**Background**
Research labs and automation teams want a robot arm to handle objects made for human hands: bottles, tools, boxes. Two-jaw grippers often need new jaws for a new object, and most don't report contact forces. The product is a five-finger robotic hand on a forearm, with a wrist and a six-axis force sensor. It bolts to the end of a robot arm and works indoors, in dry rooms.

**Goals**
- Carry 1.7 kg in a closed grip, and fit the fingers to unknown shapes without a command for each finger.
- Close the empty hand in under 0.8 s.
- Measure up to 300 N and 12 N m, and survive a knock of 24 N m at the sensor.
- Let the user set the wrist anywhere from straight to at least 80° backward. It must hold the payload at every setting.
- Let a person open the fingers by hand when power is cut.

**Constraints**
- Human size: at most 240 mm from heel to longest fingertip, and at most 120 mm across the palm without the digits.
- Centre of the held object at least 380 mm from the robot's face; whole length at most 600 mm; mass at most 1.6 kg.
- Robot face: ISO 9409-1-50-4-M6. The sensor's tool side must offer ISO 9409-1-40-4-M6, so that other tools can take the hand's place.
- Supply: 24 V and RS-485 through M8 four-pin cables, with 29 W for the hand.
- About 100 a year. This is a premium product, in which function comes before cost.
- The maker builds force sensors and robot accessories in small batches and assembles them by hand. Large moulding tools can't be paid back.

**Design reasoning**

**What the loads ask for**

The payload weighs 16.7 N and sits in the palm, about 430 mm from the robot's face. That makes 7.2 N m at the root. The product's own 1.4 kg, taken at mid-length, adds 3.7 N m, so the root sees 11 N m in service. The hardest case is the sensor's full rating, 300 N across the arm with 12 N m on top: 300 N × 0.295 m + 12 N m = 100 N m at the root.

About the wrist axis the payload's centre is 97 mm away, for 1.6 N m. The hand itself, about 0.63 kg at no more than 70 mm, adds up to 0.4 N m. The wrist must hold 2 N m.

**One motor for nineteen joints**

A motor for each digit is the obvious layout. Five 22 mm gear motors side by side take 110 mm of the palm's 120 mm, and the four extra ones add 0.54 kg, which breaks the mass limit. Motors in the forearm would have to pull through the wrist and the sensor. The tendon forces would then disturb the measurement, and the hand would no longer come off at a standard face.

I use one motor in a hump on the back of the hand and one 0.6 mm UHMWPE tendon through all five digits. Only the tendon's whole length is set, so a finger that touches the object stops and the others go on. This also meets the wish for no finger-by-finger commands. The price is that no finger can be moved alone, and a broken tendon stops the whole hand.

There are 14 bending joints, four finger roots that pivot sideways and one thumb swing. The motor gives 15 mN m × 83 × 0.74 = 0.92 N m at the spool. On a 7.5 mm radius that puts about 60 N into each tendon end. The motor could pull 80 N, but the controller holds it to its rated current, to spare the finger rollers and the power. The fist needs 460° of spool, which takes 0.59 s at 780°/s.

**Finger joints that roll**

A plain hinge pin of 2 mm would slide under 120 N of tendon pull. With a friction of 0.2 it loses 24 N mm at each joint. Instead the phalanges end in rollers of 4.5 mm radius that roll on each other. Small teeth inside the cheeks stop slip, and an acetal ligament ties the two axles. The tendon runs on ball-bearing pulleys with a 3.2 mm arm, so each joint gets 2 × 60 N × 3.2 mm = 0.38 N m. Rubber rings straighten the joints and take 0.02 to 0.05 N m of that.

The phalanges are sintered PA12. At this volume no mould pays, and the pulley rooms and teeth come out in one piece. They are built on their side, so that rollers and teeth lie in the layers' plane. Pin holes are reamed.

The roller lands are the tightest point. Each joint has two lands 1.7 mm wide, so tendon and elastic press with 131 N / 3.4 mm = 39 N/mm. That gives 74 MPa. The motor's peak would make it 85 MPa, and I expect the nylon to start yielding at about 86 MPa, so the current limit must not rise.

**A palm that carries the pull**

A milled 7075 frame takes finger posts, thumb fork, tendon pulleys, motor bracket and heel block. Printed covers 1.5 mm thick enclose it. Each finger root pivots on a greased steel post 1.5 mm beside the tendon's line, so the pull closes the fan with 120 N × 1.5 mm = 0.18 N m. An elastic opens it. In the palm and round the spool, lips and fingers of metal stand 0.2 mm from the rims. The 0.6 mm tendon can't leave its groove there.

**A wrist held by friction**

A driven wrist adds a motor and gearbox to a tight mass budget, and a detent gives only fixed steps. A friction wrist holds at any angle. On each side a stud presses two laminate linings with 670 N from three disc springs. With a friction of 0.33 and mean radii of 6.5 and 4.7 mm, the two sides hold 0.33 × 670 N × 22.4 mm = 5 N m, against the 2 N m needed. The springs are compressed by 0.69 mm in all, so 0.1 mm of wear costs about an eighth of the force, and the nut takes it up.

The wrist turns 90° backward but only 8° toward the palm. It has no encoder, so the robot is not told if it slips.

**Where to measure**

At the robot's face the sensor would carry the forearm's weight and three times the payload's moment. I put it between forearm and wrist, where the payload gives about 2.5 N m.

The 7075 spring body has four spokes, 4 mm wide and 5 mm deep, between a hub and a rim. Two spokes take the rated moment as 12 N m / 50 mm = 240 N at their ends. Over 11 mm that is 158 MPa at the hub. Six steel pins stand 0.15 mm free in the tool flange. By estimate they touch at 19 to 22 N m and carry what comes on top. The gap only works if the pin holes are true, so both hole circles have a position tolerance of 0.04 mm.

**A forearm without tooling**

A closed aluminium shell 2 mm thick would weigh about 370 g and would have to be formed or welded. A sintered PA12 shell 4 mm thick weighs about 275 g before fourteen windows are cut from it. Cable bars and the connectors' pad are part of it.

Nylon creeps under screw heads, so turned aluminium sleeves are bonded into it and the screws clamp metal on metal. At 100 N m the most loaded root sleeve takes 720 N, or 15 MPa on the nylon.

**Turned, milled and bought**

Flanges, sleeves, studs and spool are turned; frame, cradle, links, bracket and fork are milled. Linings, keyed washers and flat pads are cut from sheet. Only the small rubber tip pads need a mould, and a simple compression mould will do. Motor, 102 pulleys, axle pins, elastics, springs, connectors and gauge foils are bought.

**Cables past a moving wrist**

Two M8 inlets sit in the forearm wall near the root, one for the hand and one for the sensor. The sensor's cable ends at its ring-shaped board. The hand's cable goes through a tube in the sensor's centre, arches over the wrist and plugs into the hump. Its tightest bend is about 15 mm in radius. That is about three times the cable's 4.8 mm diameter, and such cables usually ask for five when fixed and up to ten when moved. Before release the arch must be widened, or a cable chosen that is rated for this bend at every wrist setting. Even then it suits a wrist that is set now and then, not one that is moved all day.

**Building and servicing it**

Each digit is built from its root outward, then set on the frame. Heel block and drive follow, and the tendon is threaded and knotted in the spool with the hand open. Board, covers and pads close the hand. The sensor is closed by the forearm flange and joined to forearm and wrist. The root flange is bolted to the robot first; the arm slides over it and takes six radial screws.

To change the hand, unplug it and back off two hexagon bolts; it slides out toward its palm. Opening the palm means peeling off bonded pads, because they cover the screws.

**Check against the brief**

- Payload 1.7 kg: missed. If each pulley costs 1%, the tendon's middle keeps 0.99^51 = 60% of the pull. Less the elastics, 0.18 N m remains at a joint. That is 4.5 N at 40 mm, or 18 N for four fingers under a load of 16.7 N. Those 8% are too little for a load that can fall: before release the grip must hold twice the payload, 33 N, on a locked spool, and so far nothing locks the spool. With the elastics that takes 0.38 N m at a joint, or 60 N in the tendon. The motor already puts that on the rollers, but a locked spool keeps it there: the nylon's creep at 74 MPa has to be worked out and tested, and the lands made wider if they flatten.
- Adapting to shapes: to be tested, for the same friction.
- Closing under 0.8 s: to be tested; 0.59 s without run-up.
- 300 N and 12 N m, surviving 24 N m: to be tested, with the lattice at 300 N.
- Wrist travel: met, 90° backward. Holding: to be tested, 5 N m against 2 N m by sums.
- Opening without power: missed. There is no brake, so a held object can drop. Before release the motor needs one that closes when the grip is set or power fails, with a hand release for opening the fingers and a larger hump to house it, all within 1.6 kg and 29 W. It must hold 2 × 60 N × 7.5 mm = 0.9 N m at the spool, or 11 mN m at the motor. The brake's type and length, and how a finger reaches the release, have to be worked out. The model has no brake, no hand release and still the smaller hump.
- Hand size: met, 214 mm long and 107 mm wide, measured over the thumb's brow and the little finger's root.
- Held object's centre and whole length: met, 430 and 533 mm.
- Mass: to be tested; 1.4 kg estimated without the brake.
- Both ISO faces and the M8 connections: met.
- Power: to be tested with the brake. At the motor's peak the hand would take 24 V × 1.2 A = 28.8 W, which leaves 0.2 W to keep the brake open. The motor's current limit therefore stands at 0.85 A. The whole hand then takes at most 0.9 A, or 21.6 W, which leaves 7.4 W.
- Dry indoor use: met; the finger joints are open and would not suit dust or water.
- No large moulds: met.
- Cost at 100 a year: not costed.

design.py (build123d, millimetres) builds the pieces and their assembly, and ends with product, the parts list, where each made piece names the folder of its shop programs. Its other words: bodies: what moves as one, the first standing still; joins: how the copies of a body hold; joints: a tree, each at 0 in the pose drawn; stops: copies that meet at the end of a range; couples: gears, screws, belts and cables; springs: their two ends; cables: drawn only; order: each copy with the way it comes from, and how far; show: about six seconds of the product at work; stands: false if it is held, hung or bolted down; mounted: what a wall, door or bench holds; part_of: the larger machine; yearly: how many are made in a year; spec: the ratings, loads, sizes and flows of such a product; drives: what moves each axis; tools: tool points with their payload; harnesses: wires and cables with their ends, holds and runs, cut to length; tolerances: datums, sizes and fits that matter, by piece. Part 1 of 3:

FILE: design.py
"""Five-finger tendon hand, with one motor and 19 joints, on a friction wrist, a six-axis force sensor and a lattice forearm."""
import functools
from collections import namedtuple
from math import acos, atan2, copysign, cos, degrees, pi, radians, sin, sqrt, tan

from build123d import *


# Arm frame: origin in the sensor's front face, x toward the elbow, z out of the back of the hand.
ARM_SLOPE, ARM_HEIGHT = 30, 146.5

# ---- Fasteners
PITCH = {2: 0.4, 2.5: 0.45, 3: 0.5, 4: 0.7, 5: 0.8, 6: 1}
CLEARANCE = {2: 2.4, 2.5: 2.9, 3: 3.4, 4: 4.5, 6: 6.6}
CAP_HEAD = {2: (3.8, 1.5), 2.5: (4.5, 2), 3: (5.5, 2.5), 6: (10, 5)}  # head, key
SUNK_KEY = {2: 1.3, 2.5: 1.5, 3: 2, 4: 2.5, 6: 4}
SUNK_HEAD = 2.24  # ISO 10642 head over thread diameter
M2_DEPTH, M3_DEPTH, RIM_THREAD, FOOT_THREAD = 6, 8.5, 5.6, 5.8  # depths of blind threads
PRESS, RUN, SLIP, LEAD_IN, FLAT = 0.02, 0.02, 0.04, 0.3, 0.5  # a bush's bore closes by PRESS as it goes in

# ---- Forearm. Rows: x, half width, underside, top, fullness (2 is an ellipse)
FOREARM_ROWS = [
    (38, 32.5, -32.5, 32.5, 2), (47, 32.5, -32.5, 32.5, 2), (58, 32.5, -32.5, 32, 2), (80, 32.5, -34, 31.5, 2.2),
    (102, 34.5, -35, 36, 2.5), (120, 36.5, -35.5, 44, 2.7), (136, 38, -36, 54, 2.8), (150, 39, -36.5, 56, 2.8),
    (172, 40.5, -37.5, 54, 2.8), (200, 42, -39, 51.5, 2.8), (230, 44, -42, 49, 2.7),
    (262, 47, -47, 49, 2.3), (290, 50, -50, 50, 2),  # the root's last rows
]
FOREARM_WALL, WINDOW_RADIUS = 4, 3
NECK_X, ROOT_X, ROOT_D = FOREARM_ROWS[0][0], FOREARM_ROWS[-1][0], 2 * FOREARM_ROWS[-1][1]
# Window corners: x, and the angle from +y toward +z
WINDOWS = [
    [(72, 73), (119, 76), (122, 89), (97, 120), (79, 117)],
    [(146, 70), (190, 100), (178, 109), (136, 117), (110, 114)],
    [(155, 64), (203, 71), (241, 76), (227, 90), (201, 100)],
    [(78, 146), (87, 152), (98, 176), (100, 202), (69, 199)],
    [(99, 131), (136, 130), (142, 139), (120, 187), (108, 182), (93, 152)],
    [(163, 137), (187, 174), (186, 204), (129, 202), (128, 185), (142, 153)],
    [(173, 126), (193, 116), (224, 111), (227, 127), (208, 192), (197, 184), (170, 139)],
    [(84, 25), (136, 35), (146, 22), (130, -20), (110, -20)],
    [(158, 32), (202, 38), (214, 18), (170, -2), (153, 2)],
    [(168, -16), (232, 12), (220, -24)],
    [(140, -32), (188, -29), (193, -42), (146, -88), (133, -84), (131, -53)],
    [(219, -36), (223, -78), (204, -120), (143, -117), (158, -95), (192, -59)],
    [(233, -24), (248, -8), (256, -8), (256, -60), (242, -100), (232, -90)],
    [(110, -62), (124, -80), (118, -110), (82, -105)],
]
NECK_SCREW_X, NECK_SCREW_ANGLES, NECK_SCREW_SINK, NECK_SLEEVE_D = 46, (-40, 0, 40, 140, 180, 220), 0.5, 8
TIE_BARS, TIE_BAR_SIZE = [(62, -9, 189), (247, 86, 153)], (5, 4)  # x and end angles of the cable bars
TIE_TONGUE, TIE_REACH, CABLE_D = (4, 4, 11), 7, 4.8
FRONT_TIES, REAR_TIE_R = [(-2, 0, 1), (-15, -8.8, -1)], 31.5  # y, z, and over or under the bar
ROOT_T, ROOT_WEB, ROOT_SPIGOT_D, ROOT_SPIGOT_BORE, ROOT_SPIGOT_L, ROOT_LINER_D = 5, 4, 88, 78, 15, 94
ROOT_SCREW_EDGE, ROOT_SLEEVE_D, SLEEVE_BOND, SLEEVE_FLAT = 10, 10, 0.2, 0.3  # the sleeves stand on flats of the spigots
ROOT_SCALLOP = (36, 12.5, 30)  # radius, width and angle of the pockets between the spigot's threads
ROOT_FACE = dict(circle=50, centring=31.5, spigot=4, bore=24)  # ISO 9409-1-50-4-M6
ROOT_SCREW_ANGLES, ROOT_SCREW_SINK, PRINT_PLAY = range(30, 360, 60), 1, 0.4
INLET_X, INLET_ANGLE, INLET_R, INLET_PITCH, INLET_PAD = 269, 300, 43, 18, (34, 16, 7)  # the pad of the two M8 inlets
FLANGE_D, SPIGOT_D, SPIGOT_BORE, SPIGOT_L, FLANGE_PILOT = 72, 56.6, 44, 13, 1.5

# ---- Force sensor
RING_D, RING_L, RING_SEAT, RING_BORE = 74, 32, 71, 59
RIM_BOLT_R, RIM_RELIEF, BODY_TURN = 32.3, (2.9, 9), -22.5
LAMP_X, LAMP_D, LAMP_ANGLES = 27.5, 2.5, [129 + 7.5 * k for k in range(4)]
BODY_L, BODY_RECESS, SPOKE_X, SPOKE_W, SPOKE_R = 16, 58, 11, 4, 25  # spring body
BLADE_T, BLADE_L, BLADE_GAP = 0.8, 16, 2.2  # the flexure that each spoke ends on
HUB_HALF, HUB_CORNER, HUB_BOLT_R, HUB_SPIGOT, CABLE_BORE = 14, 2, 15.5, 2, 19
TUBE_D, TUBE_WALL, BACK_WALL, GROMMET_AT, GROMMET = 16, 1, 2.5, (-15, -6.4), (7, 10, 1.5)  # centre tube and closed back
SEAL_T, SEAL_SQUEEZE, SEAL_GROOVE = 3, 0.25, (53, 1.5)  # foam rings; the groove's diameter and place
TOOL_D, TOOL_T, TOOL_PROUD, TOOL_SKIRT = 57, 8, 1, (47, 10.3)
OVERLOAD_PINS, OVERLOAD_X, OVERLOAD_D, OVERLOAD_GAP, OVERLOAD_SHANK, OVERLOAD_NOSE = 6, 7.3, 3.5, 0.15, 6.3, 3.2
OVERLOAD_ZONE = 0.04  # position tolerance of the overload pins' holes
TOOL_FACE = dict(circle=40, centring=25, spigot=4, dowel=6)  # ISO 9409-1-40-4-M6
FOIL_L, FOIL_T, FOIL_WRAP, FOIL_R = 4, 0.2, 4.5, 17.7
PCB_T, SENSOR_PCB_D, SENSOR_PCB_BORE, SENSOR_POST_R, SENSOR_POST_L = 1.6, 58, 19, 26, 8
SENSOR_POST_ANGLES, PCB_SCREW_HOLE = (45, 135, 225, 315), 2.2
LEAD_WINDOW_R, LEAD_WINDOW, GAUGE_HEADER_R, BUS_HEADER = 20.5, (4, 8), 14, (-13.5, -9.5, -45)
BUS = ["+24V", "A", "GND", "B"]  # pins 1 to 4 of the M8 sockets and of both boards' inlets; A and B are RS-485

# ---- Wrist
WRIST_X, WRIST_DOWN, WRIST_UP = -68, 8, 90
BASE_D, BASE_T = 62, 8
LINK_W, LINK_IN, LINK_OUT, LINK_HUB = 18, 28, 33, 25
LINK_SCREW_X, LINK_SCREW_Z, LINK_NOTCH = -4, 4.5, (6, 3)
FOOT_LEAD_IN, SEAT_MOUTH = 0.5, 29.2  # chamfers of the links' feet, and where those of their seats begin
PIVOT_D, PIVOT_BUSH, PIVOT_BUSH_L, PIVOT_WELL, PIVOT_FLOOR = 6, 8, 2.5, 14.8, 27.7
STUD_HEAD, STUD_END, STUD_FLATS, STUD_PITCH, STUD_THREAD, PIVOT_NUT = (8, 1), 34.5, 4.5, 0.75, 4, (8, 2.5)
DISC_D, DISC_BORE, DISC_T, DISC_H, DISCS, LINING_T, KEYED_T = 12.5, 6.2, 0.7, 0.77, 3, 0.8, 1
FRICTION_T, STOP_R, STOP_PIN, STOP_SLOT, PIN_GRIP = 1, 6.8, (2.5, 8), (2.7, 1.8), 0.03
CAP_D, CAP_T, CAP_ROOF = 15.6, 2.5, 0.8
CAP_SKIRT, CAP_BORE, CAP_FINGERS, CAP_SLOT, CAP_NOTCH = 4.4, 13.5, 6, 3, 0.8
CAP_NECK, CAP_BEAD, CAP_GROOVE = 14.7, 15.4, (15.6, 3.4, 1.2)  # the groove's diameter, depth under the face and width
CRADLE_FRONT, CRADLE_BACK, CRADLE_IN, CRADLE_WEB, CRADLE_OUT, CRADLE_BOSS, BOSS_END = -34, -23, 18, 19.6, 24, 21, 27.5
BOSS_BORE = 18.6  # the boss reaches over the link's hub and the friction washer
CRADLE_FACE = [(BOSS_END, -CRADLE_BOSS / 2), (BOSS_END, 14), (16, 26.5)]  # half of the end plate: y, z
CRADLE_CHEEK = [(-72, 9.6, 0), (-52.5, 18.5, 2), (-47, 11, 3.5), (CRADLE_FRONT, 11, 2.2)]  # the upper edge: x, z, radius
CRADLE_ARM = [(WRIST_X, 0.5, 0), (-49.5, 0.5, 2.2), (-47, 11, 0), (CRADLE_FRONT, 11, 2.2)]  # leaves the pocket behind the boss
HEEL_X, HEEL_W, HEEL_TOP, HEEL_SCREW_Z = (-36, -27), 22, 14, (-6, 6)
HEEL_TOE, HEEL_FOOT_T, HEEL_FEET = -47.5, 6, [(x, y) for x in (-31.5, -43.5) for y in (-6.5, 6.5)]

# ---- Palm and covers
WALL, PALM_Z, BALL_Z, PALM_RAMP, PALM_EDGE, COVER_SPLIT = 1.5, -44, -40, (-98, 13), 2.5, -37.2  # the heel thins out, from x at that angle, to the finger roots
PALM_PLAN = [(-24, -26.5), (-24, 23.5), (-66, 37), (-102, 48), (-110, 44), (-113, 30.2), (-128, 30.2), (-130, 14.2),
             (-142.5, 12), (-142, -12.5), (-136, -36), (-104, -36), (-86, -45.5)]
FINGER_WEBS, WEB_D, WEB_Z = [(-140.5, -10, 4.4), (-137.5, 12.8, 3.4)], 16, -25  # x, y and width of the round ribs between the finger roots
CROWN_R, CROWN_Y, CROWN_Z, CROWN_TILT = 150, 5, -11.3, 1.2  # the arched back, at the wrist axis
HUMP_W, HUMP_TOP, HUMP_EDGE, HUMP_FLARE = 32, 25.5, 9, (1.6, 6)
LID_CENTRE, LID_SLOPE, LID_L, LID_W, LID_T, LID_CORNER = (-122.6, 8.1), 45, 49, 25, 3, 4
LID_SCREWS, LID_OPENING = (41, 17.5), (32, 19)
SOCKET_AT, PLUG_TURN, PLUG_D, PLUG_ARM, PLUG_BEND = (-110, 7.5), 42, 11, 28, 22
BALL_SCREWS, HEEL_COVER_SCREWS, COVER_BOSS = [(-130, -9.3), (-124.5, 13)], [(-65, 22), (-63, -28)], 5.6
COVER_SCREWS = BALL_SCREWS + HEEL_COVER_SCREWS
SCOOP_Y, SCOOP, SCOOP_WAY = -36, [(-150, -31, 0), (-119, -33.5, 25), (-93, -46.5, 0), (-150, -46.5, 0)], (0.5, 1, -0.87)  # the edge between index and thumb
ROOT_OPENING = (-133, -103.5, 15, 50, 17.5)  # x, y and height of the opening for the ring and little fingers' roots
THUMB_OPENING, KNUCKLE_PLAY = (-12.5, 20, -13.5, 10), 0.4  # in the thumb hinge's frame; its palm side
SIDE_SCREW_AT, SIDE_SLOT_AT, SIDE_SLOT, SLOT_FLOOR, SIDE_TAB = (53, -34), (9.5, -33), (12, 4.5), 0.8, (6, 3)  # along the wall by the thumb, from the heel
THUMB_BROW, THUMB_BROW_Z, BROW_EDGE = [(-86, -44.5), (-102.5, -35.8), (-108.5, -46), (-92.5, -55)], (-20.4, -16.8), 3
BROW_DIMPLE, BROW_SEAM, BACK_EDGE = (-104.3, -44.3, 2), 0.6, 0.8
FRAME_T, FRAME_POCKET, RIB_H, PULLEY_BOSS = 3, 0.5, 4.5, 6
FRAME_PLAN = [(-27, -24, 1), (-27, 21.5, 1), (-66, 34, 5), (-103.5, 45.5, 3), (-109.5, 43, 2), (-112.5, 28, 3.2), (-127.5, 30, 3), (-127.5, 11, 3.2), (-137, 9.5, 3), (-134, -27, 3),
              (-103, -26, 2), (-96, -21.5, 3.2), (-76, -37, 2)]
RIB_PLAN = [(0, -40, 0), (0, 40, 0), (-58, 40, 0), (-58, 10, 3.2), (-86, 10, 4), (-86, -2, 4), (-58, -2, 3.2), (-58, -40, 0)]  # deck and spine
PALM_PAD = [(-33, -23, 5), (-33, 20, 5), (-66, 31, 10), (-96, 40, 5), (-96, -19, 3), (-73, -36, 5)]
BALL_PAD, PALM_PAD_T = [(-118, -23, 3), (-118, 26, 3), (-125.5, 26, 3), (-128, 10, 3), (-138, 8, 4), (-135, -23, 4)], 1.5

# ---- Digits. A joint's frame: origin where its two rollers touch, x toward the tip, z out of the back
KNUCKLE_Z, LONG, MEDIUM, SHORT, TIP_L = -26.5, 32, 28.5, 22, 21
# name: first joint's x and y, fan angle toward the thumb, first and middle phalanx, and how far the root pivots as the hand closes
FINGERS = {"index": (-150, -26.3, 14, LONG, MEDIUM, -10), "middle": (-153, 1.2, 2.5, LONG, LONG, 1),
           "ring": (-146, 25.5, -6.5, MEDIUM, MEDIUM, 5), "little": (-128, 44, -14.5, SHORT, SHORT, 10)}
# The joints' angles in the empty fist, where the index closes over the thumb
THUMB_SWING, BENDS = 80, {"index": (70, 61, 45), "middle": (82, 80, 60), "ring": (82, 80, 60), "little": (78, 76, 58), "thumb": (77, 78)}
FINGER_W, BACK_Z, BELLY_Z, FINGER_EDGE, BELLY_EDGE, END_EDGE, NOSE_R, SEAM, STOP_Z, NOTCH_SLOPE = 16, 9.5, -9, 6.5, 2.5, 0.8, 9, 0.5, 5, 46
ROLL_MODULE, ROLL_TEETH, TOOTH_RISE, TOOTH_W, TOOTH_SIDE, BACKLASH = 0.75, 12, 0.6, 1.5, 0.3, 0.1  # stub teeth inside the rollers
ROOM_W, FLOOR_Z, ROOF_Z, ROOF_EDGE, GUIDE_WEB = 9, -4.2, 8.3, 2.6, (4.6, 2.7)
PULLEY_D, PULLEY_R, PULLEY_W, PULLEY_HUB, PULLEY_STEP, TENDON_D = 7, 3.2, 2.4, (3.4, 2.8), 7.2, 0.6  # the radius is the tendon's
PIN_D, PIN_L, PIN_SHIFT, KNURL, BAND_PIN_L, TIP_PIN_L, STEM_PIN_L = 2, 14, 0.3, (0.08, 2.6), 12, 8, 6  # a knurl's rise and length
TIE_T, TIE_W, TIE_PLAY, BAND_PIN, BAND_CORD, TURN_SLOPE = 3, 5, 0.03, (3.5, 5.4), 1.7, 45
PAD_W, PAD_T, PAD_END, TIP_PAD_T, TIP_MOUTH = 10.5, 1, 7.5, 2, 8
TIP_ROOM = [(-1, -9), (TIP_MOUTH, -9), (TIP_MOUTH, FLOOR_Z), (9, -2), (9, 1.8), (TIP_MOUTH, 4), (TIP_MOUTH, ROOF_Z), (-1, ROOF_Z)]
KNUCKLE_L, STEM_W, STEM_L, SHOULDER_Z = 15.5, 7.5, 7.5, 5
KNUCKLE_ROOM = [(1, -9), (-7, -9), (-7, FLOOR_Z), (-10, FLOOR_Z), (-12, -3.1), (-17.2, -3.1), (-17.2, 5.1), (-10, 5.1), (-7.5, 3.8), (1, 3.8)]
KNUCKLE_GUIDE, SPREAD_X, SPREAD_ARM, SPREAD_HUB, SPREAD_POST, POST_HEAD, DRIVER_SLOT = (-13.2, 1), -22.5, 1.5, (11.5, 10.8), (6, 11), (8, 1.5), (1, 0.8)
TAIL_L, TAIL_W, TAIL_T, SPREAD_STOP_R, SPREAD_STOP, SPREAD_PULL = 13, 7, 4, 8, (2.5, 6), 35
SPREAD_SLOT, SPREAD_WALL = SPREAD_STOP[0] + 0.2, 3  # the stop pin's slot, and the nylon round it
HOOK, HOOK_HEAD, ANCHOR = (PIN_D, 2.2), (3.4, 1), (3, 10)  # a printed and a steel hook for an elastic

# ---- Thumb. Frame: origin on the hinge under the brow, x along the thumb, y along the hinge toward the heel
THUMB_AT, THUMB_SPLAY, THUMB_ROOT_L, THUMB_TIP_L, THUMB_SIDE = (-93, -40.3, -29.8), 52, 32, 28.5, -0.5
BARREL, BARREL_BORE, BARREL_TAPER, THUMB_FLOOR, THUMB_ROOM_X = (15, 19), 11.4, 11, -6.6, 9
FORK_W, FORK_SLOT, FORK_NOSE, FORK_SHOULDER, FORK_TOP, FORK_BASE, FORK_SCREWS = 13, ROOM_W, 4, -2.5, 6.9, (-23, -13.5), (-17.5, 3.3)
FORK_GUIDE_X, THUMB_HOOK, THUMB_BAND_L, THUMB_PINS = -5.9, (-4.6, 4), 11, (12, 18)

# ---- Drive
MOTOR_X, MOTOR_Z, MOTOR_D, HEAD_L, MOTOR_L, ENCODER, MOTOR_PILOT, MOTOR_HOLES, MOTOR_WELL = -54, -8, 22, 32, 66, (16, 8), (10, 2), 17, (4.4, 2.2)
SHAFT, SET_SCREW, BRACKET_T, BRACKET_W, SHELF_Z, SHELF_T, SHELF_END = (4, 15), (3, 6), 5, 27, 7.5, 4, -80
SPOOL_D, SPOOL_R, SPOOL_L, SPOOL_GAP, SPOOL_GROOVES, GROOVE_W, KNOT_R, KNOT_D, EYE_D = 17, 7.5, 11, 0.5, (8.75, 2.25), 2.5, 4.6, 3, 1.2
RISER_Y, RISER_BOSS, RETURN_X, THUMB_CORNER, HEEL_CORNER_Y = 10.8, 5, -97, -30, -22
KEEPER_GAP, KEEPER_T, RISER_WRAPS = 0.2, 1, [(-45, 90), (-105, 30)]  # a wrap: its middle, from +y toward +z, and its angle
SPOOL_KEEPERS, SPOOL_KEEPER = (-90, 0, 90), (2.5, 28)  # their angles from the back of the hand; thickness and arc
HAND_PCB, SHELF_POSTS, SHELF_SPACER = (-90, -39, -13.5, 13.5), [(-75.5, -10), (-75.5, 10), (-57, -10), (-57, 10)], 3
POWER_HEADER, MOTOR_HEADER = (-83.5, 10.5, 270), (-83.5, -0.6, 270)

ROLL_R = ROLL_MODULE * ROLL_TEETH / 2
STRAND_Y = (TIE_T + ROOM_W) / 4  # each pulley floats between ligament and cheek
TENDON_Z = KNUCKLE_Z + KNUCKLE_GUIDE[1] + PULLEY_R
PLATE_Z = KNUCKLE_Z + BELLY_Z
FRAME_Z, SEAT_Z = PLATE_Z - FRAME_T, PLATE_Z + RIB_H - FRAME_POCKET
BOARD_Z = SHELF_Z + SHELF_SPACER
UP, DOWN = (Align.CENTER, Align.CENTER, Align.MIN), (Align.CENTER, Align.CENTER, Align.MAX)


# ======== Sketch and feature helpers
def outline(corners):
    """A face through corners (u, v) or (u, v, radius)."""
    face = Face(Wire.make_polygon([c[:2] for c in corners]))
    if face.normal_at().Z < 0:
        return outline(corners[::-1])
    for u, v, *radius in corners:
        if radius and radius[0]:
            face = face.fillet_2d(radius[0], [face.vertices().sort_by_distance((u, v, 0))[0]])
    return face


def inset(plan, by):
    """The corners of an anticlockwise plan, with each side moved inward."""
    sides = [(Vector(b) - Vector(a)).normalized() for a, b in zip(plan, plan[1:] + plan[:1])]
    normals = [Vector(-s.Y, s.X) for s in sides]
    return [tuple(Vector(p) + (a + b) * (by / (1 + a.dot(b))))[:2] for p, a, b in zip(plan, normals[-1:] + normals, normals)]


def ahead(corners, by):
    return [(x + by, *rest) for x, *rest in corners]


def span(u0, u1, v0, v1, radius=0):
    return [(u0, v0, radius), (u1, v0, radius), (u1, v1, radius), (u0, v1, radius)]


def polar(radius, angle):
    return radius * cos(radians(angle)), radius * sin(radians(angle))


def circle_of(radius, count, start=0):
    return [polar(radius, start + 360 * k / count) for k in range(count)]


def facing(origin, z_dir, x_dir=None):
    """A place whose z points along z_dir."""
    return Plane(origin, x_dir=x_dir, z_dir=z_dir).location


def radial(radius, angle, z):
    """A place on a round piece's rim, looking outward."""
    return facing((*polar(radius, angle), z), (*polar(1, angle), 0))


def turned(profile):
    """The half section of a turned piece from (diameter, z) or (diameter, z, chamfer)."""
    face = outline([(d / 2, z) for d, z, *_ in profile])
    for d, z, *edge in profile:
        if edge:
            face = face.chamfer_2d(edge[0], edge[0], [face.vertices().sort_by_distance((d / 2, z, 0))[0]])
    return Plane.XZ * face


def groove(d, z, width):
    """The half section of a groove down to diameter d."""
    return turned([(d, z), (2 * d, z), (2 * d, z + width), (d, z + width)])


def tapped(d, depth):
    """The room of a blind thread under z = 0; its core hole runs three pitches further."""
    core, end = d - PITCH[d], depth + 3 * PITCH[d]
    return Solid.revolve(turned([(0, 0), (d, 0), (d, -depth), (core, -depth), (core, -end), (0, -end - 0.18 * core)]), 360, Axis.Z)


def sunk(d, depth):
    """The room of a countersunk screw whose head ends at z = 0."""
    head, hole = SUNK_HEAD * d, CLEARANCE[d]
    return Solid.revolve(turned([(0, 1), (head, 1), (head, 0), (hole, (hole - head) / 2), (hole, -depth), (0, -depth)]), 360, Axis.Z)


def arc_about_x(radius, angle):
    return Edge.make_three_point_arc(*[polar(radius, k * angle / 2) for k in (-1, 0, 1)])


def gear_face(module, teeth, backlash):
    """Involute teeth of 20 degrees, the first on +x."""
    pitch = module * teeth / 2
    base, root, tip = pitch * cos(radians(20)), pitch - 1.25 * module, pitch + module
    involute = lambda r: tan(acos(base / r)) - acos(base / r)
    half = lambda r: degrees((pi * module / 2 - backlash) / (2 * pitch) + involute(pitch) - involute(max(r, base)))
    radii, edges = [base + (tip - base) * k / 4 for k in range(5)], []
    for middle in (360 * k / teeth for k in range(teeth)):
        rising, falling = ([Vector(polar(r, middle + way * half(r))) for r in (root, *radii)] for way in (-1, 1))
        edges += [Edge.make_line(*rising[:2]), Edge.make_spline(rising[1:]), Edge.make_three_point_arc(rising[-1], polar(tip, middle), falling[-1]),
                  Edge.make_spline(falling[1:]), Edge.make_line(*falling[:2]),
                  Edge.make_three_point_arc(falling[0], polar(root, middle + 180 / teeth), polar(root, middle + 360 / teeth - half(root)))]
    return Face(Wire(edges))


# ======== Forearm
def skin_point(row, angle, wall=0):
    x, half, low, high, fullness = row
    y, z = polar(1, angle)
    radius = (abs(y / (half - wall)) ** fullness + abs(z / ((high if z > 0 else -low) - wall)) ** fullness) ** (-1 / fullness)
    return Vector(x, radius * y, radius * z)


def row_at(x):
    a, b = next(pair for pair in zip(FOREARM_ROWS, FOREARM_ROWS[1:]) if pair[1][0] >= x)
    return [u + (v - u) * (x - a[0]) / (b[0] - a[0]) for u, v in zip(a, b)]


def forearm_sections(wall):
    return [Face(Wire([Edge.make_spline([skin_point(row, 45 + 15 * k, wall) for k in range(24)], periodic=True, parameters=list(range(25)))]))
            for row in FOREARM_ROWS]


NECK_SCREWS = [facing((NECK_SCREW_X, *polar(FOREARM_ROWS[0][1] - NECK_SCREW_SINK, a)), (0, *polar(1, a))) for a in NECK_SCREW_ANGLES]
ROOT_SCREWS = [facing((ROOT_X - ROOT_SCREW_EDGE, *polar(ROOT_D / 2 - ROOT_SCREW_SINK, a)), (0, *polar(1, a))) for a in ROOT_SCREW_ANGLES]
INLET = facing((INLET_X, *polar(INLET_R, INLET_ANGLE)), (0, *polar(1, INLET_ANGLE)), (0, *polar(1, INLET_ANGLE + 90)))
INLETS = [INLET * Pos(side * INLET_PITCH / 2, 0) for side in (1, -1)]
# Where the two cables cross each bar; z runs along the tongue that takes their tie.
TIES = {"front": [facing((TIE_BARS[0][0], y, z), (1, 0, 0), (0, 0, side)) for y, z, side in FRONT_TIES],
        "rear": [facing((TIE_BARS[1][0], *tuple((place * Pos(0, 0, -INLET_R - REAR_TIE_R)).position)[1:]), (-1, 0, 0), (0, *polar(1, INLET_ANGLE)))
                 for place in INLETS]}


def make_forearm():
    with BuildPart() as forearm:
        loft(forearm_sections(0))
        loft(forearm_sections(FOREARM_WALL), mode=Mode.SUBTRACT)
        for window in WINDOWS:
            middle = (min(a for _, a in window) + max(a for _, a in window)) / 2
            plane = Plane((0, 0, 0), x_dir=(1, 0, 0), z_dir=(0, *polar(1, middle)))
            corners = [plane.to_local_coords(skin_point(row_at(x), a)) for x, a in window]
            extrude(plane * outline([(c.X, c.Y, WINDOW_RADIUS) for c in corners]), ROOT_D, mode=Mode.SUBTRACT)
        for x, *angles in TIE_BARS:
            a, b = (skin_point(row_at(x), angle, FOREARM_WALL / 2) for angle in angles)
            with BuildSketch(Plane(a, x_dir=(1, 0, 0), z_dir=b - a)):
                RectangleRounded(*TIE_BAR_SIZE, 1.5)
            extrude(amount=(b - a).length)
        with Locations(*TIES["front"], *TIES["rear"]), Locations((-(CABLE_D + TIE_TONGUE[0]) / 2, 0)):
            Box(*TIE_TONGUE, align=UP)
        with BuildSketch(Plane(INLET)):
            SlotOverall(*INLET_PAD[:2])
        extrude(amount=INLET_PAD[2])
        with Locations(Plane.YZ.offset(ROOT_X)):
            Cylinder(ROOT_LINER_D / 2, ROOT_SPIGOT_L, align=DOWN)
            Cylinder((ROOT_SPIGOT_D + PRINT_PLAY) / 2, ROOT_SPIGOT_L, align=DOWN, mode=Mode.SUBTRACT)
        with Locations(*INLETS):
            Hole((8 + PRINT_PLAY) / 2, 2 * INLET_PAD[2])
            Cylinder(INLET_PAD[1] / 2 - 1.5, INLET_PAD[2], align=DOWN, mode=Mode.SUBTRACT)
        for places, d in ((NECK_SCREWS, NECK_SLEEVE_D), (ROOT_SCREWS, ROOT_SLEEVE_D)):
            with Locations(*places):
                Hole((d + SLEEVE_BOND) / 2, 2 * FOREARM_WALL)
    return forearm.part


def sleeve_profile(screw, d, length):
    head, hole = SUNK_HEAD * screw, CLEARANCE[screw]
    return [(hole, -length), (d, -length, LEAD_IN), (d, 0), (head, 0), (hole, (hole - head) / 2)]


ROOT_SLEEVE = sleeve_profile(4, ROOT_SLEEVE_D, (ROOT_D - ROOT_SPIGOT_D) / 2 - ROOT_SCREW_SINK + SLEEVE_FLAT)
NECK_SLEEVE = sleeve_profile(3, NECK_SLEEVE_D, FOREARM_ROWS[0][1] - SPIGOT_D / 2 - NECK_SCREW_SINK + SLEEVE_FLAT)


def make_root_sleeve():
    """Bonded into the forearm, with the spigot as the jig. Its screw clamps metal on metal; the payload's 75 N bear on the nylon with 1.5 MPa."""
    return make_turned(ROOT_SLEEVE)


def make_neck_sleeve():
    return make_turned(NECK_SLEEVE)


ROOT_FLOOR = ROOT_T - ROOT_WEB
ROOT_PROFILE = [(ROOT_FACE["bore"], ROOT_FLOOR, LEAD_IN), (ROOT_SPIGOT_BORE, ROOT_FLOOR), (ROOT_SPIGOT_BORE, -ROOT_SPIGOT_L, LEAD_IN),
                (ROOT_SPIGOT_D, -ROOT_SPIGOT_L, 1), (ROOT_SPIGOT_D, 0), (ROOT_D, 0, LEAD_IN), (ROOT_D, ROOT_T, 1), (ROOT_FACE["centring"] - SLIP, ROOT_T),
                (ROOT_FACE["centring"] - SLIP, ROOT_T + ROOT_FACE["spigot"], 0.5), (ROOT_FACE["bore"], ROOT_T + ROOT_FACE["spigot"], LEAD_IN)]
ROOT_HOLES, ROOT_DOWEL = circle_of(ROOT_FACE["circle"] / 2, 4, 45), polar(ROOT_FACE["circle"] / 2, 270)
ROOT_THREADS = [radial(ROOT_SPIGOT_D / 2, a, -ROOT_SCREW_EDGE) for a in ROOT_SCREW_ANGLES]


def sleeve_flats(d, angles):
    """What the flats take off a spigot of that diameter."""
    return [Rot(0, 0, a) * outline(span(d / 2 - SLEEVE_FLAT, d / 2 + 1, -8, 8)) for a in angles]


def make_root_flange():
    """Bolted to the robot first; the forearm then slides over its spigot and is screwed on from outside."""
    with BuildPart() as flange:
        revolve(turned(ROOT_PROFILE), Axis.Z)
        with Locations(*ROOT_HOLES):
            Hole(CLEARANCE[6] / 2)
        with Locations(ROOT_DOWEL):
            Hole((TOOL_FACE["dowel"] - PRESS) / 2)
        with BuildSketch():
            add(sleeve_flats(ROOT_SPIGOT_D, ROOT_SCREW_ANGLES))
            with PolarLocations(0, len(ROOT_SCREW_ANGLES)):
                SlotArc(Edge.make_three_point_arc(*[polar(ROOT_SCALLOP[0], k * ROOT_SCALLOP[2] / 2) for k in (-1, 0, 1)]), ROOT_SCALLOP[1])
        extrude(amount=-ROOT_SPIGOT_L, mode=Mode.SUBTRACT)
        with Locations(*ROOT_THREADS):
            Hole(2, 8)  # M4
    return flange.part


SPIGOT_END = NECK_X + SPIGOT_L
FLANGE_PROFILE = [(SPIGOT_BORE, RING_L - FLANGE_PILOT, LEAD_IN), (RING_BORE - SLIP, RING_L - FLANGE_PILOT, LEAD_IN), (RING_BORE - SLIP, RING_L),
                  (FLANGE_D, RING_L, LEAD_IN), (FLANGE_D, NECK_X, 0.5), (SPIGOT_D, NECK_X), (SPIGOT_D, SPIGOT_END, 1), (TUBE_D + 0.1, SPIGOT_END, LEAD_IN),
                  (TUBE_D + 0.1, SPIGOT_END - BACK_WALL, LEAD_IN), (SPIGOT_BORE, SPIGOT_END - BACK_WALL)]
FLANGE_BOLTS, RIM_BOLTS = circle_of(RIM_BOLT_R, 6, -10), circle_of(RIM_BOLT_R, 6, BODY_TURN)
SPIGOT_THREADS = [radial(SPIGOT_D / 2, a, NECK_SCREW_X) for a in NECK_SCREW_ANGLES]
RIM_WELL = (5, 2.7)  # DIN 974 counterbore of an M2.5 cap screw


def make_forearm_flange():
    """Also the sensor's back cover."""
    with BuildPart() as flange:
        revolve(turned(FLANGE_PROFILE), Axis.Z)
        with Locations((0, 0, NECK_X)), Locations(*FLANGE_BOLTS):
            CounterBoreHole(CLEARANCE[2.5] / 2, RIM_WELL[0] / 2, RIM_WELL[1])
        with BuildSketch(Plane.XY.offset(NECK_X)):
            add(sleeve_flats(SPIGOT_D, NECK_SCREW_ANGLES))
        extrude(amount=SPIGOT_L, mode=Mode.SUBTRACT)
        with Locations(*SPIGOT_THREADS):
            Hole(1.5, 8)  # M3
        with Locations((*GROMMET_AT, SPIGOT_END)):
            Hole(GROMMET[0] / 2)
    return flange.part


# ======== Force sensor; z of its pieces is the arm's x
RING_PROFILE = [(RING_SEAT, 0, LEAD_IN), (RING_D, 0, 0.5), (RING_D, RING_L, 1), (RING_BORE, RING_L, 0.5), (RING_BORE, BODY_L, LEAD_IN), (RING_SEAT, BODY_L)]
LAMPS = [radial(RING_D / 2, a, LAMP_X) for a in LAMP_ANGLES]


def make_sensor_housing():
    with BuildPart() as housing:
        revolve(turned(RING_PROFILE), Axis.Z)
        with Locations((0, 0, RING_L)):
            with Locations(*FLANGE_BOLTS):
                add(tapped(2.5, RIM_THREAD), mode=Mode.SUBTRACT)
            with Locations(*RIM_BOLTS):
                CounterBoreHole(1.25, RIM_RELIEF[0] / 2, RIM_RELIEF[1])  # M2.5
        with Locations(*LAMPS):
            Hole(LAMP_D / 2, 10)
    return housing.part


HUB_X = TOOL_T - TOOL_PROUD
BODY_PROFILE = [(CABLE_BORE, HUB_X - HUB_SPIGOT), (TOOL_FACE["centring"] - SLIP, HUB_X - HUB_SPIGOT, LEAD_IN), (TOOL_FACE["centring"] - SLIP, SPOKE_X),
                (BODY_RECESS, SPOKE_X), (BODY_RECESS, 0, 0.5), (RING_SEAT - SLIP, 0, LEAD_IN), (RING_SEAT - SLIP, BODY_L, 0.5), (CABLE_BORE, BODY_L, 1)]
HUB_BOLTS, SENSOR_POSTS = circle_of(HUB_BOLT_R, 4, 45), [polar(SENSOR_POST_R, a) for a in SENSOR_POST_ANGLES]
OVERLOAD_ANGLES = [360 * (k + 0.5) / OVERLOAD_PINS for k in range(OVERLOAD_PINS)]
OVERLOAD_SEATS = [radial(RING_SEAT / 2, a, OVERLOAD_X) for a in OVERLOAD_ANGLES]
RIM_T = (RING_SEAT - BODY_RECESS) / 2
# Half of the slot that frees one corner of the hub, from spoke to spoke
BODY_SLOT = [(HUB_HALF, HUB_HALF - HUB_CORNER, 1), (HUB_HALF, SPOKE_W / 2, 1.6), (SPOKE_R, SPOKE_W / 2, 1.6), (SPOKE_R, BLADE_L / 2, 2)]


def make_spring_body():
    """Four spokes bend as cantilevers from the hub; their blades give way along them. Rated 300 N and 12 N m."""
    with BuildPart() as body:
        revolve(turned(BODY_PROFILE), Axis.Z)
        with BuildSketch(Plane.XY.offset(HUB_X)):
            Rectangle(2 * HUB_HALF, 2 * HUB_HALF)
            Circle(CABLE_BORE / 2, mode=Mode.SUBTRACT)
        extrude(amount=SPOKE_X - HUB_X)
        with BuildSketch():
            with PolarLocations(0, 4):
                add(outline(BODY_SLOT + [(v, u, radius) for u, v, radius in BODY_SLOT[::-1]]))
            with PolarLocations(SPOKE_R + BLADE_T + BLADE_GAP / 2, 4):
                SlotOverall(BLADE_L, BLADE_GAP, rotation=90)
        extrude(amount=BODY_L, mode=Mode.SUBTRACT)
        with Locations(*[facing((*p, 0), (0, 0, -1)) for p in circle_of(RIM_BOLT_R, 6)]):
            CounterBoreHole(CLEARANCE[2.5] / 2, RIM_WELL[0] / 2, RIM_WELL[1])
        with Locations(*HUB_BOLTS):
            Hole(CLEARANCE[3] / 2)
        with Locations((0, 0, BODY_L)), Locations(*SENSOR_POSTS):
            Hole(1)  # M2
        with Locations(*OVERLOAD_SEATS):
            Hole(OVERLOAD_D / 2, RIM_T + 1)
    return body.part


OVERLOAD_PROFILE = [(0, -OVERLOAD_NOSE), (OVERLOAD_D - 2 * OVERLOAD_GAP, -OVERLOAD_NOSE, LEAD_IN), (OVERLOAD_D - 2 * OVERLOAD_GAP, 0),
                    (OVERLOAD_D + PIN_GRIP, 0.5), (OVERLOAD_D + PIN_GRIP, OVERLOAD_SHANK), (0, OVERLOAD_SHANK)]


def make_overload_pin():
    """Pressed through the rim; its nose stands free in the tool flange, which plain dowels in the same holes clock while it is bolted on.

    The rated 12 N m close 0.1 of the gap. From 19 to 22 N m, with 330 MPa in the spokes, the pins carry what comes on top, in every direction."""
    return make_turned(OVERLOAD_PROFILE)


TOOL_PROFILE = [(TOOL_FACE["centring"], -TOOL_PROUD, 0.5), (TOOL_D, -TOOL_PROUD, LEAD_IN), (TOOL_D, TOOL_SKIRT[1], LEAD_IN), (*TOOL_SKIRT, LEAD_IN),
                (TOOL_SKIRT[0], HUB_X), (TOOL_FACE["centring"], HUB_X, 0.5)]
OVERLOAD_HOLES = [radial(TOOL_D / 2, a + BODY_TURN, OVERLOAD_X) for a in OVERLOAD_ANGLES]
TOOL_BOLTS, TOOL_DOWEL = circle_of(TOOL_FACE["circle"] / 2, 4, 45), polar(TOOL_FACE["circle"] / 2, 270)
TOOL_HUB_BOLTS = circle_of(HUB_BOLT_R, 4, 45 + BODY_TURN)


def make_tool_flange():
    with BuildPart() as flange:
        revolve(turned(TOOL_PROFILE), Axis.Z)
        revolve(groove(*SEAL_GROOVE, SEAL_T), Axis.Z, mode=Mode.SUBTRACT)
        with Locations(*TOOL_BOLTS):
            Hole(3)  # M6
        with Locations(TOOL_DOWEL):
            Hole((TOOL_FACE["dowel"] - PRESS) / 2)
        with Locations(*TOOL_HUB_BOLTS):
            Hole(1.5)  # M3
        with Locations(*OVERLOAD_HOLES):
            Hole(OVERLOAD_D / 2, OVERLOAD_NOSE)
    return flange.part


TUBE_X = HUB_X - HUB_SPIGOT


def make_ring(bore, d, length):
    with BuildPart() as ring:
        Cylinder(d / 2, length, align=UP)
        Hole(bore / 2)
    return ring.part


def make_centre_tube():
    """Leads the hand's cable through the sensor, clear of board and hub."""
    return make_ring(TUBE_D - 2 * TUBE_WALL, TUBE_D, SPIGOT_END - TUBE_X)


def make_seal(shaft, bore):
    """Closed-cell foam, drawn as cut; too soft to carry load past the spokes."""
    return make_ring(shaft, round(shaft + (bore - shaft) / (1 - SEAL_SQUEEZE), 1), SEAL_T)


def make_rim_seal():
    return make_seal(SEAL_GROOVE[0], BODY_RECESS)


def make_tube_seal():
    return make_seal(TUBE_D, CABLE_BORE)


def make_sensor_board():
    with BuildPart() as board:
        with BuildSketch():
            Circle(SENSOR_PCB_D / 2)
            Circle(SENSOR_PCB_BORE / 2, mode=Mode.SUBTRACT)
            with Locations(*SENSOR_POSTS):
                Circle(PCB_SCREW_HOLE / 2, mode=Mode.SUBTRACT)
            with PolarLocations(LEAD_WINDOW_R, 4):
                RectangleRounded(*LEAD_WINDOW, 1, mode=Mode.SUBTRACT)
        extrude(amount=PCB_T)
    return board.part


def make_gauge_foil():
    with BuildPart() as foil:
        with Locations((0, 0, FOIL_T)):
            Box(FOIL_L, SPOKE_W + 2 * FOIL_T, FOIL_WRAP, align=DOWN)
        Box(FOIL_L, SPOKE_W, FOIL_WRAP, align=DOWN, mode=Mode.SUBTRACT)
    return foil.part


# ======== Wrist
BASE_FRONT = -TOOL_PROUD - BASE_T
BASE_PROFILE = [(CABLE_BORE, BASE_FRONT, 2), (BASE_D, BASE_FRONT, 0.5), (BASE_D, -TOOL_PROUD, LEAD_IN), (TOOL_FACE["centring"] - SLIP, -TOOL_PROUD),
                (TOOL_FACE["centring"] - SLIP, TOOL_FACE["spigot"] - TOOL_PROUD, 0.5), (CABLE_BORE, TOOL_FACE["spigot"] - TOOL_PROUD, 0.5)]
LINK_THREADS = [(side, z) for side in (-1, 1) for z in (-LINK_SCREW_Z, LINK_SCREW_Z)]
SEAT_HALF = (LINK_W + SLIP) / 2
LINK_SEAT = [(LINK_HUB, SEAT_HALF), (SEAT_MOUTH, SEAT_HALF), (SEAT_MOUTH + 3, SEAT_HALF + 3)]


def make_wrist_base():
    """Each link's foot slips into its seat from the side, and its two screws clamp it there."""
    with BuildPart() as base:
        revolve(turned(BASE_PROFILE), Axis.Z)
        with BuildSketch(), PolarLocations(0, 2):
            add(outline(LINK_SEAT + [(u, -v) for u, v in LINK_SEAT[::-1]]))
        extrude(amount=BASE_FRONT, mode=Mode.SUBTRACT)
        with Locations(*[facing((side * LINK_HUB, z, LINK_SCREW_X), (side, 0, 0)) for side, z in LINK_THREADS]):
            add(tapped(3, M3_DEPTH), mode=Mode.SUBTRACT)
        with Locations(*[facing((*p, BASE_FRONT), (0, 0, -1)) for p in TOOL_BOLTS]):
            add(sunk(6, BASE_T), mode=Mode.SUBTRACT)
        with Locations(TOOL_DOWEL):
            Hole((TOOL_FACE["dowel"] + PRESS) / 2)
    return base.part


# The stop pin stands so that the slot lies evenly about the link's middle, and one link serves both sides.
STOP_SWEEP, STOP_ANGLE = WRIST_DOWN + WRIST_UP, (WRIST_UP - WRIST_DOWN) / 2
LINK_HOLES = [(LINK_SCREW_X - WRIST_X, z) for z in (-LINK_SCREW_Z, LINK_SCREW_Z)]


def make_wrist_link():
    """Origin on the wrist axis in the hand's middle plane, z outward."""
    with BuildPart() as link:
        with BuildSketch(Plane.XY.offset(LINK_IN)):
            Circle(LINK_W / 2)
            Rectangle(-TOOL_PROUD - WRIST_X, LINK_W, align=(Align.MIN, Align.CENTER))
        extrude(amount=LINK_OUT - LINK_IN)
        chamfer(link.faces().sort_by(Axis.Z)[-1].edges(), LEAD_IN)
        with Locations((0, 0, LINK_HUB)):
            Cylinder(LINK_W / 2, LINK_IN - LINK_HUB, align=UP)
            with Locations((BASE_FRONT + BASE_T / 2 - WRIST_X, 0)):
                Box(BASE_T, LINK_W, LINK_IN - LINK_HUB, align=UP)  # foot
        chamfer(link.faces().group_by(Axis.Z)[0].sort_by(Axis.X)[-1].edges().filter_by(Axis.X), FOOT_LEAD_IN)
        with Locations((0, 0, LINK_OUT)):
            CounterBoreHole(PIVOT_BUSH / 2, PIVOT_WELL / 2, LINK_OUT - PIVOT_FLOOR)
            with Locations((0, 0, -CAP_GROOVE[1])):
                Cylinder(CAP_GROOVE[0] / 2, CAP_GROOVE[2], align=DOWN, mode=Mode.SUBTRACT)
            with Locations(*LINK_HOLES):
                Hole(CLEARANCE[3] / 2)
        with BuildSketch(Plane.XY.offset(LINK_OUT)), Locations(*ahead(LINK_HOLES, LINK_NOTCH[0] / 2)):
            SlotCenterToCenter(LINK_NOTCH[0], LINK_NOTCH[0])
        extrude(amount=-LINK_NOTCH[1], mode=Mode.SUBTRACT)
        with BuildSketch(Plane.XY.offset(LINK_HUB)):
            SlotArc(Edge.make_three_point_arc(*[polar(STOP_R, k * STOP_SWEEP / 2) for k in (-1, 0, 1)]), STOP_SLOT[0])
        extrude(amount=STOP_SLOT[1], mode=Mode.SUBTRACT)
    return link.part


def make_friction_washer():
    with BuildPart() as washer:
        Cylinder(LINK_W / 2, FRICTION_T, align=UP)
        Hole(PIVOT_BUSH / 2)
        with Locations((STOP_R, 0)):
            Hole(STOP_SLOT[0] / 2)
    return washer.part


KEYED_Z = PIVOT_FLOOR + LINING_T
DISC_Z = KEYED_Z + KEYED_T
STUD_FLAT_Z = KEYED_Z - LINING_T / 2
STUD_PROFILE = [(0, CRADLE_IN - STUD_HEAD[1]), (STUD_HEAD[0], CRADLE_IN - STUD_HEAD[1]), (STUD_HEAD[0], CRADLE_IN), (PIVOT_D, CRADLE_IN),
                (PIVOT_D, STUD_END, 0.5), (0, STUD_END)]


def make_pivot_stud():
    """Pressed through the cradle's cheek from inside. Its flats turn the keyed washer, so springs and nut never slide."""
    with BuildPart() as stud:
        revolve(turned(STUD_PROFILE), Axis.Z)
        with Locations((0, 0, STUD_FLAT_Z)), GridLocations(STUD_FLATS + PIVOT_D, 0, 2, 1):
            Box(PIVOT_D, PIVOT_D, STUD_END - STUD_FLAT_Z, align=UP, mode=Mode.SUBTRACT)
    return stud.part


def make_friction_disc():
    return make_ring(DISC_BORE, DISC_D, LINING_T)


def make_keyed_washer():
    with BuildPart() as washer:
        Cylinder(DISC_D / 2, KEYED_T, align=UP)
        with BuildSketch():
            Circle(DISC_BORE / 2)
            Rectangle(STUD_FLATS + 0.1, DISC_D, mode=Mode.INTERSECT)
        extrude(amount=KEYED_T, mode=Mode.SUBTRACT)
    return washer.part


CAP_RAMP = [(CAP_BEAD, -CAP_GROOVE[1] - 0.3), (CAP_NECK, -CAP_GROOVE[1] + 0.05)]
CAP_PROFILE = [(0, CAP_T - CAP_ROOF), (CAP_BORE, CAP_T - CAP_ROOF), (CAP_BORE, -CAP_SKIRT), (CAP_NECK, -CAP_SKIRT), (CAP_BEAD, 0.55 - CAP_SKIRT),
               *CAP_RAMP, (CAP_NECK, 0), (CAP_D, 0), (CAP_D, CAP_T, 0.5), (0, CAP_T)]


def make_pivot_cap():
    """Six fingers bend 0.3 at 1.9% strain, into 0.5 of room round the springs, about 25 N on and off; a blade in the notch lifts it."""
    with BuildPart() as cap:
        revolve(turned(CAP_PROFILE), Axis.Z)
        with PolarLocations(CAP_D / 2, CAP_FINGERS):
            Box(CAP_D / 2, CAP_SLOT, CAP_SKIRT, align=DOWN, mode=Mode.SUBTRACT)
        with Locations((CAP_D / 2, 0)):
            Box(CAP_D / 2, CAP_SLOT, CAP_NOTCH, align=UP, mode=Mode.SUBTRACT)
    return cap.part


CRADLE_HALF = LINK_HUB - FRICTION_T
STOP_AT = (WRIST_X + polar(STOP_R, STOP_ANGLE)[0], polar(STOP_R, STOP_ANGLE)[1])


def make_cradle():
    """Stays in the wrist: a spanner backs off its two bolts from the side, and the hand slides out toward its palm."""
    (_, low), (_, high), _ = CRADLE_FACE
    with BuildPart() as cradle:
        for edge, inner, outer in ((CRADLE_CHEEK, CRADLE_IN, CRADLE_WEB), (CRADLE_ARM, CRADLE_WEB, CRADLE_OUT)):
            with BuildSketch(Plane.XZ.offset(inner)) as side:
                add(outline([*edge, (CRADLE_FRONT, high), (CRADLE_BACK, high), (CRADLE_BACK, low), (WRIST_X, low)]))
                with Locations((WRIST_X, 0)):
                    Circle(CRADLE_BOSS / 2)
                if edge is CRADLE_ARM:
                    fillet(side.vertices().sort_by_distance((WRIST_X + CRADLE_BOSS / 2, edge[0][1], 0))[0], edge[1][2])
            extrude(amount=outer - inner)
        with BuildSketch(Plane.XZ.offset(CRADLE_OUT)), Locations((WRIST_X, 0)):
            Circle(CRADLE_BOSS / 2)
        extrude(amount=BOSS_END - CRADLE_OUT)
        mirror(about=Plane.XZ)
        with Locations(Plane.XZ), Locations((WRIST_X, 0)):
            Hole((PIVOT_D - PIN_GRIP) / 2)
        with Locations(*[facing((WRIST_X, side * BOSS_END, 0), (0, side, 0)) for side in (-1, 1)]):
            Hole(BOSS_BORE / 2, BOSS_END - CRADLE_HALF)
        extrude(Plane.YZ.offset(CRADLE_FRONT) * outline(CRADLE_FACE + [(-y, z) for y, z in CRADLE_FACE[::-1]]), CRADLE_BACK - CRADLE_FRONT)
        extrude(Plane.YZ.offset(CRADLE_FRONT) * outline(span(-HEEL_W / 2 - 0.05, HEEL_W / 2 + 0.05, -20, 22, 6.5)), HEEL_X[1] - CRADLE_FRONT, mode=Mode.SUBTRACT)
        with Locations(Plane.XZ), Locations(STOP_AT):
            Hole((STOP_PIN[0] - PRESS) / 2)
        with Locations(*[facing((CRADLE_BACK, 0, z), (1, 0, 0)) for z in HEEL_SCREW_Z]):
            Hole(CLEARANCE[4] / 2, CRADLE_BACK - CRADLE_FRONT)
    return cradle.part


# ======== Places in the hand
def spread_pivot(spread):
    """A root's pivot lies beside the tendon's line, so the pull closes the fan; the elastic on its tail opens it."""
    return Pos(SPREAD_X, -copysign(SPREAD_ARM, spread), BELLY_Z)


ARM = Pos(0, 0, ARM_HEIGHT) * Rot(0, -ARM_SLOPE, 0)
AXIAL = ARM * Plane.YZ.location
KNUCKLES = [Pos(x, y, KNUCKLE_Z) * Rot(0, 0, 180 + fan) for x, y, fan, *_ in FINGERS.values()]
SPREADS = [row[5] for row in FINGERS.values()]
ROOTS = [k * spread_pivot(spread) for k, spread in zip(KNUCKLES, SPREADS)]
ROOT_BANDS = [root * Pos(-TAIL_L, 0, TAIL_T + HOOK[1] / 2) * Rot(0, 0, 180 - copysign(SPREAD_PULL, spread)) for root, spread in zip(ROOTS, SPREADS)]
SWING = Pos(THUMB_AT) * Rot(0, 0, 180 + THUMB_SPLAY)
THUMB_JOINT = Pos(THUMB_ROOT_L, THUMB_SIDE, -PULLEY_R) * Rot(-90, 0, 0)

FORK_GUIDE, THUMB_ANCHOR = (FORK_GUIDE_X, TENDON_Z - PULLEY_R - THUMB_AT[2]), (THUMB_HOOK[0] - THUMB_BAND_L, THUMB_HOOK[1])
MOTOR = facing((MOTOR_X, 0, MOTOR_Z), (1, 0, 0), (0, 0, 1))
SPOOL = MOTOR * Pos(0, 0, BRACKET_T + SPOOL_GAP)
LID = Pos(LID_CENTRE[0], 0, LID_CENTRE[1]) * Rot(0, -LID_SLOPE, 0)
SOCKET = facing((SOCKET_AT[0], HUMP_W / 2, SOCKET_AT[1]), (0, 1, 0), (cos(radians(PLUG_TURN)), 0, sin(radians(PLUG_TURN))))
THUMB_WALL = Plane((*PALM_PLAN[0], 0), x_dir=Vector(PALM_PLAN[0]) - Vector(PALM_PLAN[-1]), z_dir=(Vector(PALM_PLAN[0]) - Vector(PALM_PLAN[-1])).cross(Vector(0, 0, 1)))
SIDE_SCREW = THUMB_WALL.location * Pos(-SIDE_SCREW_AT[0], SIDE_SCREW_AT[1])


def in_plan(place, x=0, y=0):
    return tuple((place * Pos(x, y)).position)[:2]


def strand(place, side):
    """The line in which one run of the tendon leaves a digit for the palm."""
    return Axis((*in_plan(place, 0, side * STRAND_Y), 0), -place.x_axis.direction)


def crossing(a, b):
    return a.position + a.direction * ((b.position - a.position).cross(b.direction).Z / a.direction.cross(b.direction).Z)


def wrap_at(before, corner, after):
    """The middle and the angle of the tendon's wrap at that corner."""
    a, b = ((corner - p).normalized() for p in (before, after))
    return degrees(atan2((a + b).Y, (a + b).X)), 180 - a.get_angle(b)


def corner_pulley(before, corner, after):
    """The centre of the pulley that leads the tendon round that corner, and its wrap."""
    a, b = ((p - corner).normalized() for p in (before, after))
    return tuple(corner + (a + b) * (PULLEY_R / abs(a.cross(b).Z)))[:2], wrap_at(before, corner, after)


def palm_pulleys():
    """In the tendon's order: two before the thumb, one after each digit."""
    level = lambda x: Axis((x, 0, 0), (0, 1, 0))
    heel, bend = Vector(RISERS[0][0], HEEL_CORNER_Y), Vector(in_plan(SWING, THUMB_CORNER, STRAND_Y))
    thumb, index, little = strand(SWING, -1), strand(KNUCKLES[0], 1), strand(KNUCKLES[3], -1)
    returns = [(crossing(strand(a, -1), level(RETURN_X)) + crossing(strand(b, 1), level(RETURN_X))) / 2 for a, b in zip(KNUCKLES, KNUCKLES[1:])]
    return [corner_pulley(Vector(RISERS[0]), heel, bend), corner_pulley(heel, bend, strand(SWING, 1).position),
            corner_pulley(thumb.position, crossing(thumb, index), index.position),
            *((tuple(p)[:2], wrap_at(strand(a, -1).position, p, strand(b, 1).position)) for p, a, b in zip(returns, KNUCKLES, KNUCKLES[1:])),
            corner_pulley(little.position, crossing(little, level(RISERS[1][0])), Vector(RISERS[1]))]


RISERS = [(SPOOL.position.X + z, side * RISER_Y) for z, side in zip(SPOOL_GROOVES, (-1, 1))]
RISER_SEATS = [facing((x - PULLEY_HUB[1] / 2, y, TENDON_Z + PULLEY_R), (1, 0, 0), (0, 1, 0)) for x, y in RISERS]
(PALM_PULLEYS, PALM_WRAPS), BOSS_Z = zip(*palm_pulleys()), TENDON_Z - PULLEY_HUB[1] / 2
POST_FEET, STOP_FEET = [in_plan(root) for root in ROOTS], [in_plan(root, -SPREAD_STOP_R) for root in ROOTS]
ANCHOR_FEET = [in_plan(band, 2 * BAND_PIN[0]) for band in ROOT_BANDS]
FORK_FEET = [(FORK_SCREWS[0], side * FORK_SCREWS[1]) for side in (-1, 1)]
THUMB_FEET, BRACKET_FEET = [in_plan(SWING, *p) for p in FORK_FEET], [(MOTOR_X + BRACKET_T / 2, y) for _, y in HEEL_FEET[:2]]
MOTOR_BOLTS, KEY_HOLE = circle_of(MOTOR_HOLES / 2, 4, 45), SPOOL * radial(SPOOL_D / 2 + KEEPER_GAP + SPOOL_KEEPER[0], 0, SPOOL_L / 2)


# ======== Palm
def make_heel_block():
    """An upright with a foot, which leads the wrist's moment into the frame's deck."""
    half = HEEL_W / 2
    with BuildPart() as block:
        extrude(Plane.YZ.offset(HEEL_X[0]) * outline([(-half, SEAT_Z), (half, SEAT_Z), (half, HEEL_TOP, 5), (-half, HEEL_TOP, 5)]), HEEL_X[1] - HEEL_X[0])
        extrude(Plane.XY.offset(SEAT_Z) * outline(span(HEEL_TOE, HEEL_X[0], -half, half)), HEEL_FOOT_T)
        with Locations(*[facing((HEEL_X[1], 0, z), (1, 0, 0)) for z in HEEL_SCREW_Z]):
            Hole(2)  # M4
        with Locations(*[facing((*p, SEAT_Z), (0, 0, -1)) for p in HEEL_FEET]):
            add(tapped(3, M3_DEPTH), mode=Mode.SUBTRACT)
    return block.part


def pulley_boss(d, height, middle, wrap):
    """Its seat lies on z = 0. Over the wrap a lip stands closer to the pulley's rim than the tendon is thick, and keeps a slack tendon in the groove."""
    outer = PULLEY_D / 2 + KEEPER_GAP + KEEPER_T
    radius = outer - KEEPER_T / 2
    front, back = arc_about_x(outer, wrap), arc_about_x(-d / 2, 360 - wrap - 2 * degrees(acos(d / 2 / outer)))
    with BuildPart() as boss:
        with BuildSketch(), Locations(Rot(0, 0, middle)):
            add(Face(Wire([front, Edge.make_line(front @ 1, back @ 0), back, Edge.make_line(back @ 1, front @ 0)])))
        extrude(amount=-height)
        with BuildSketch(), Locations(Rot(0, 0, middle)):
            SlotArc(arc_about_x(radius, wrap - degrees(KEEPER_T / radius)), KEEPER_T)
        extrude(amount=PULLEY_HUB[1])
    return boss.part


def make_palm_frame():
    """Underside on z = 0. It carries the finger roots, the thumb's fork, the tendon's pulleys on bosses, and in one seat heel block and motor bracket."""
    half, bosses = HEEL_W / 2 + 0.05, [Pos(*p, BOSS_Z - FRAME_Z) * pulley_boss(PULLEY_BOSS, BOSS_Z - PLATE_Z, *wrap) for p, wrap in zip(PALM_PULLEYS, PALM_WRAPS)]
    with BuildPart() as frame:
        extrude(outline(FRAME_PLAN), FRAME_T)
        with BuildSketch():
            add(outline(FRAME_PLAN))
            add(outline(RIB_PLAN), mode=Mode.INTERSECT)
        extrude(amount=FRAME_T + RIB_H)
        extrude(Plane.XY.offset(SEAT_Z - FRAME_Z) * outline(span(MOTOR_X - 2.4, 0, -half, half, 2.2)), RIB_H, mode=Mode.SUBTRACT)
        add(bosses)
        with Locations((0, 0, BOSS_Z - FRAME_Z)), Locations(*PALM_PULLEYS):
            add(tapped(2, M2_DEPTH), mode=Mode.SUBTRACT)
        for d, places in ((2.5, THUMB_FEET + BRACKET_FEET), (3, HEEL_FEET + POST_FEET)):
            with Locations(*[facing((*p, 0), (0, 0, -1)) for p in places]):
                add(sunk(d, FRAME_T + RIB_H), mode=Mode.SUBTRACT)
        for d, places in ((CLEARANCE[2], COVER_SCREWS), (SPREAD_STOP[0] - PRESS, STOP_FEET), (ANCHOR[0] - PRESS, ANCHOR_FEET)):
            with Locations(*places):
                Hole(d / 2)
    return frame.part
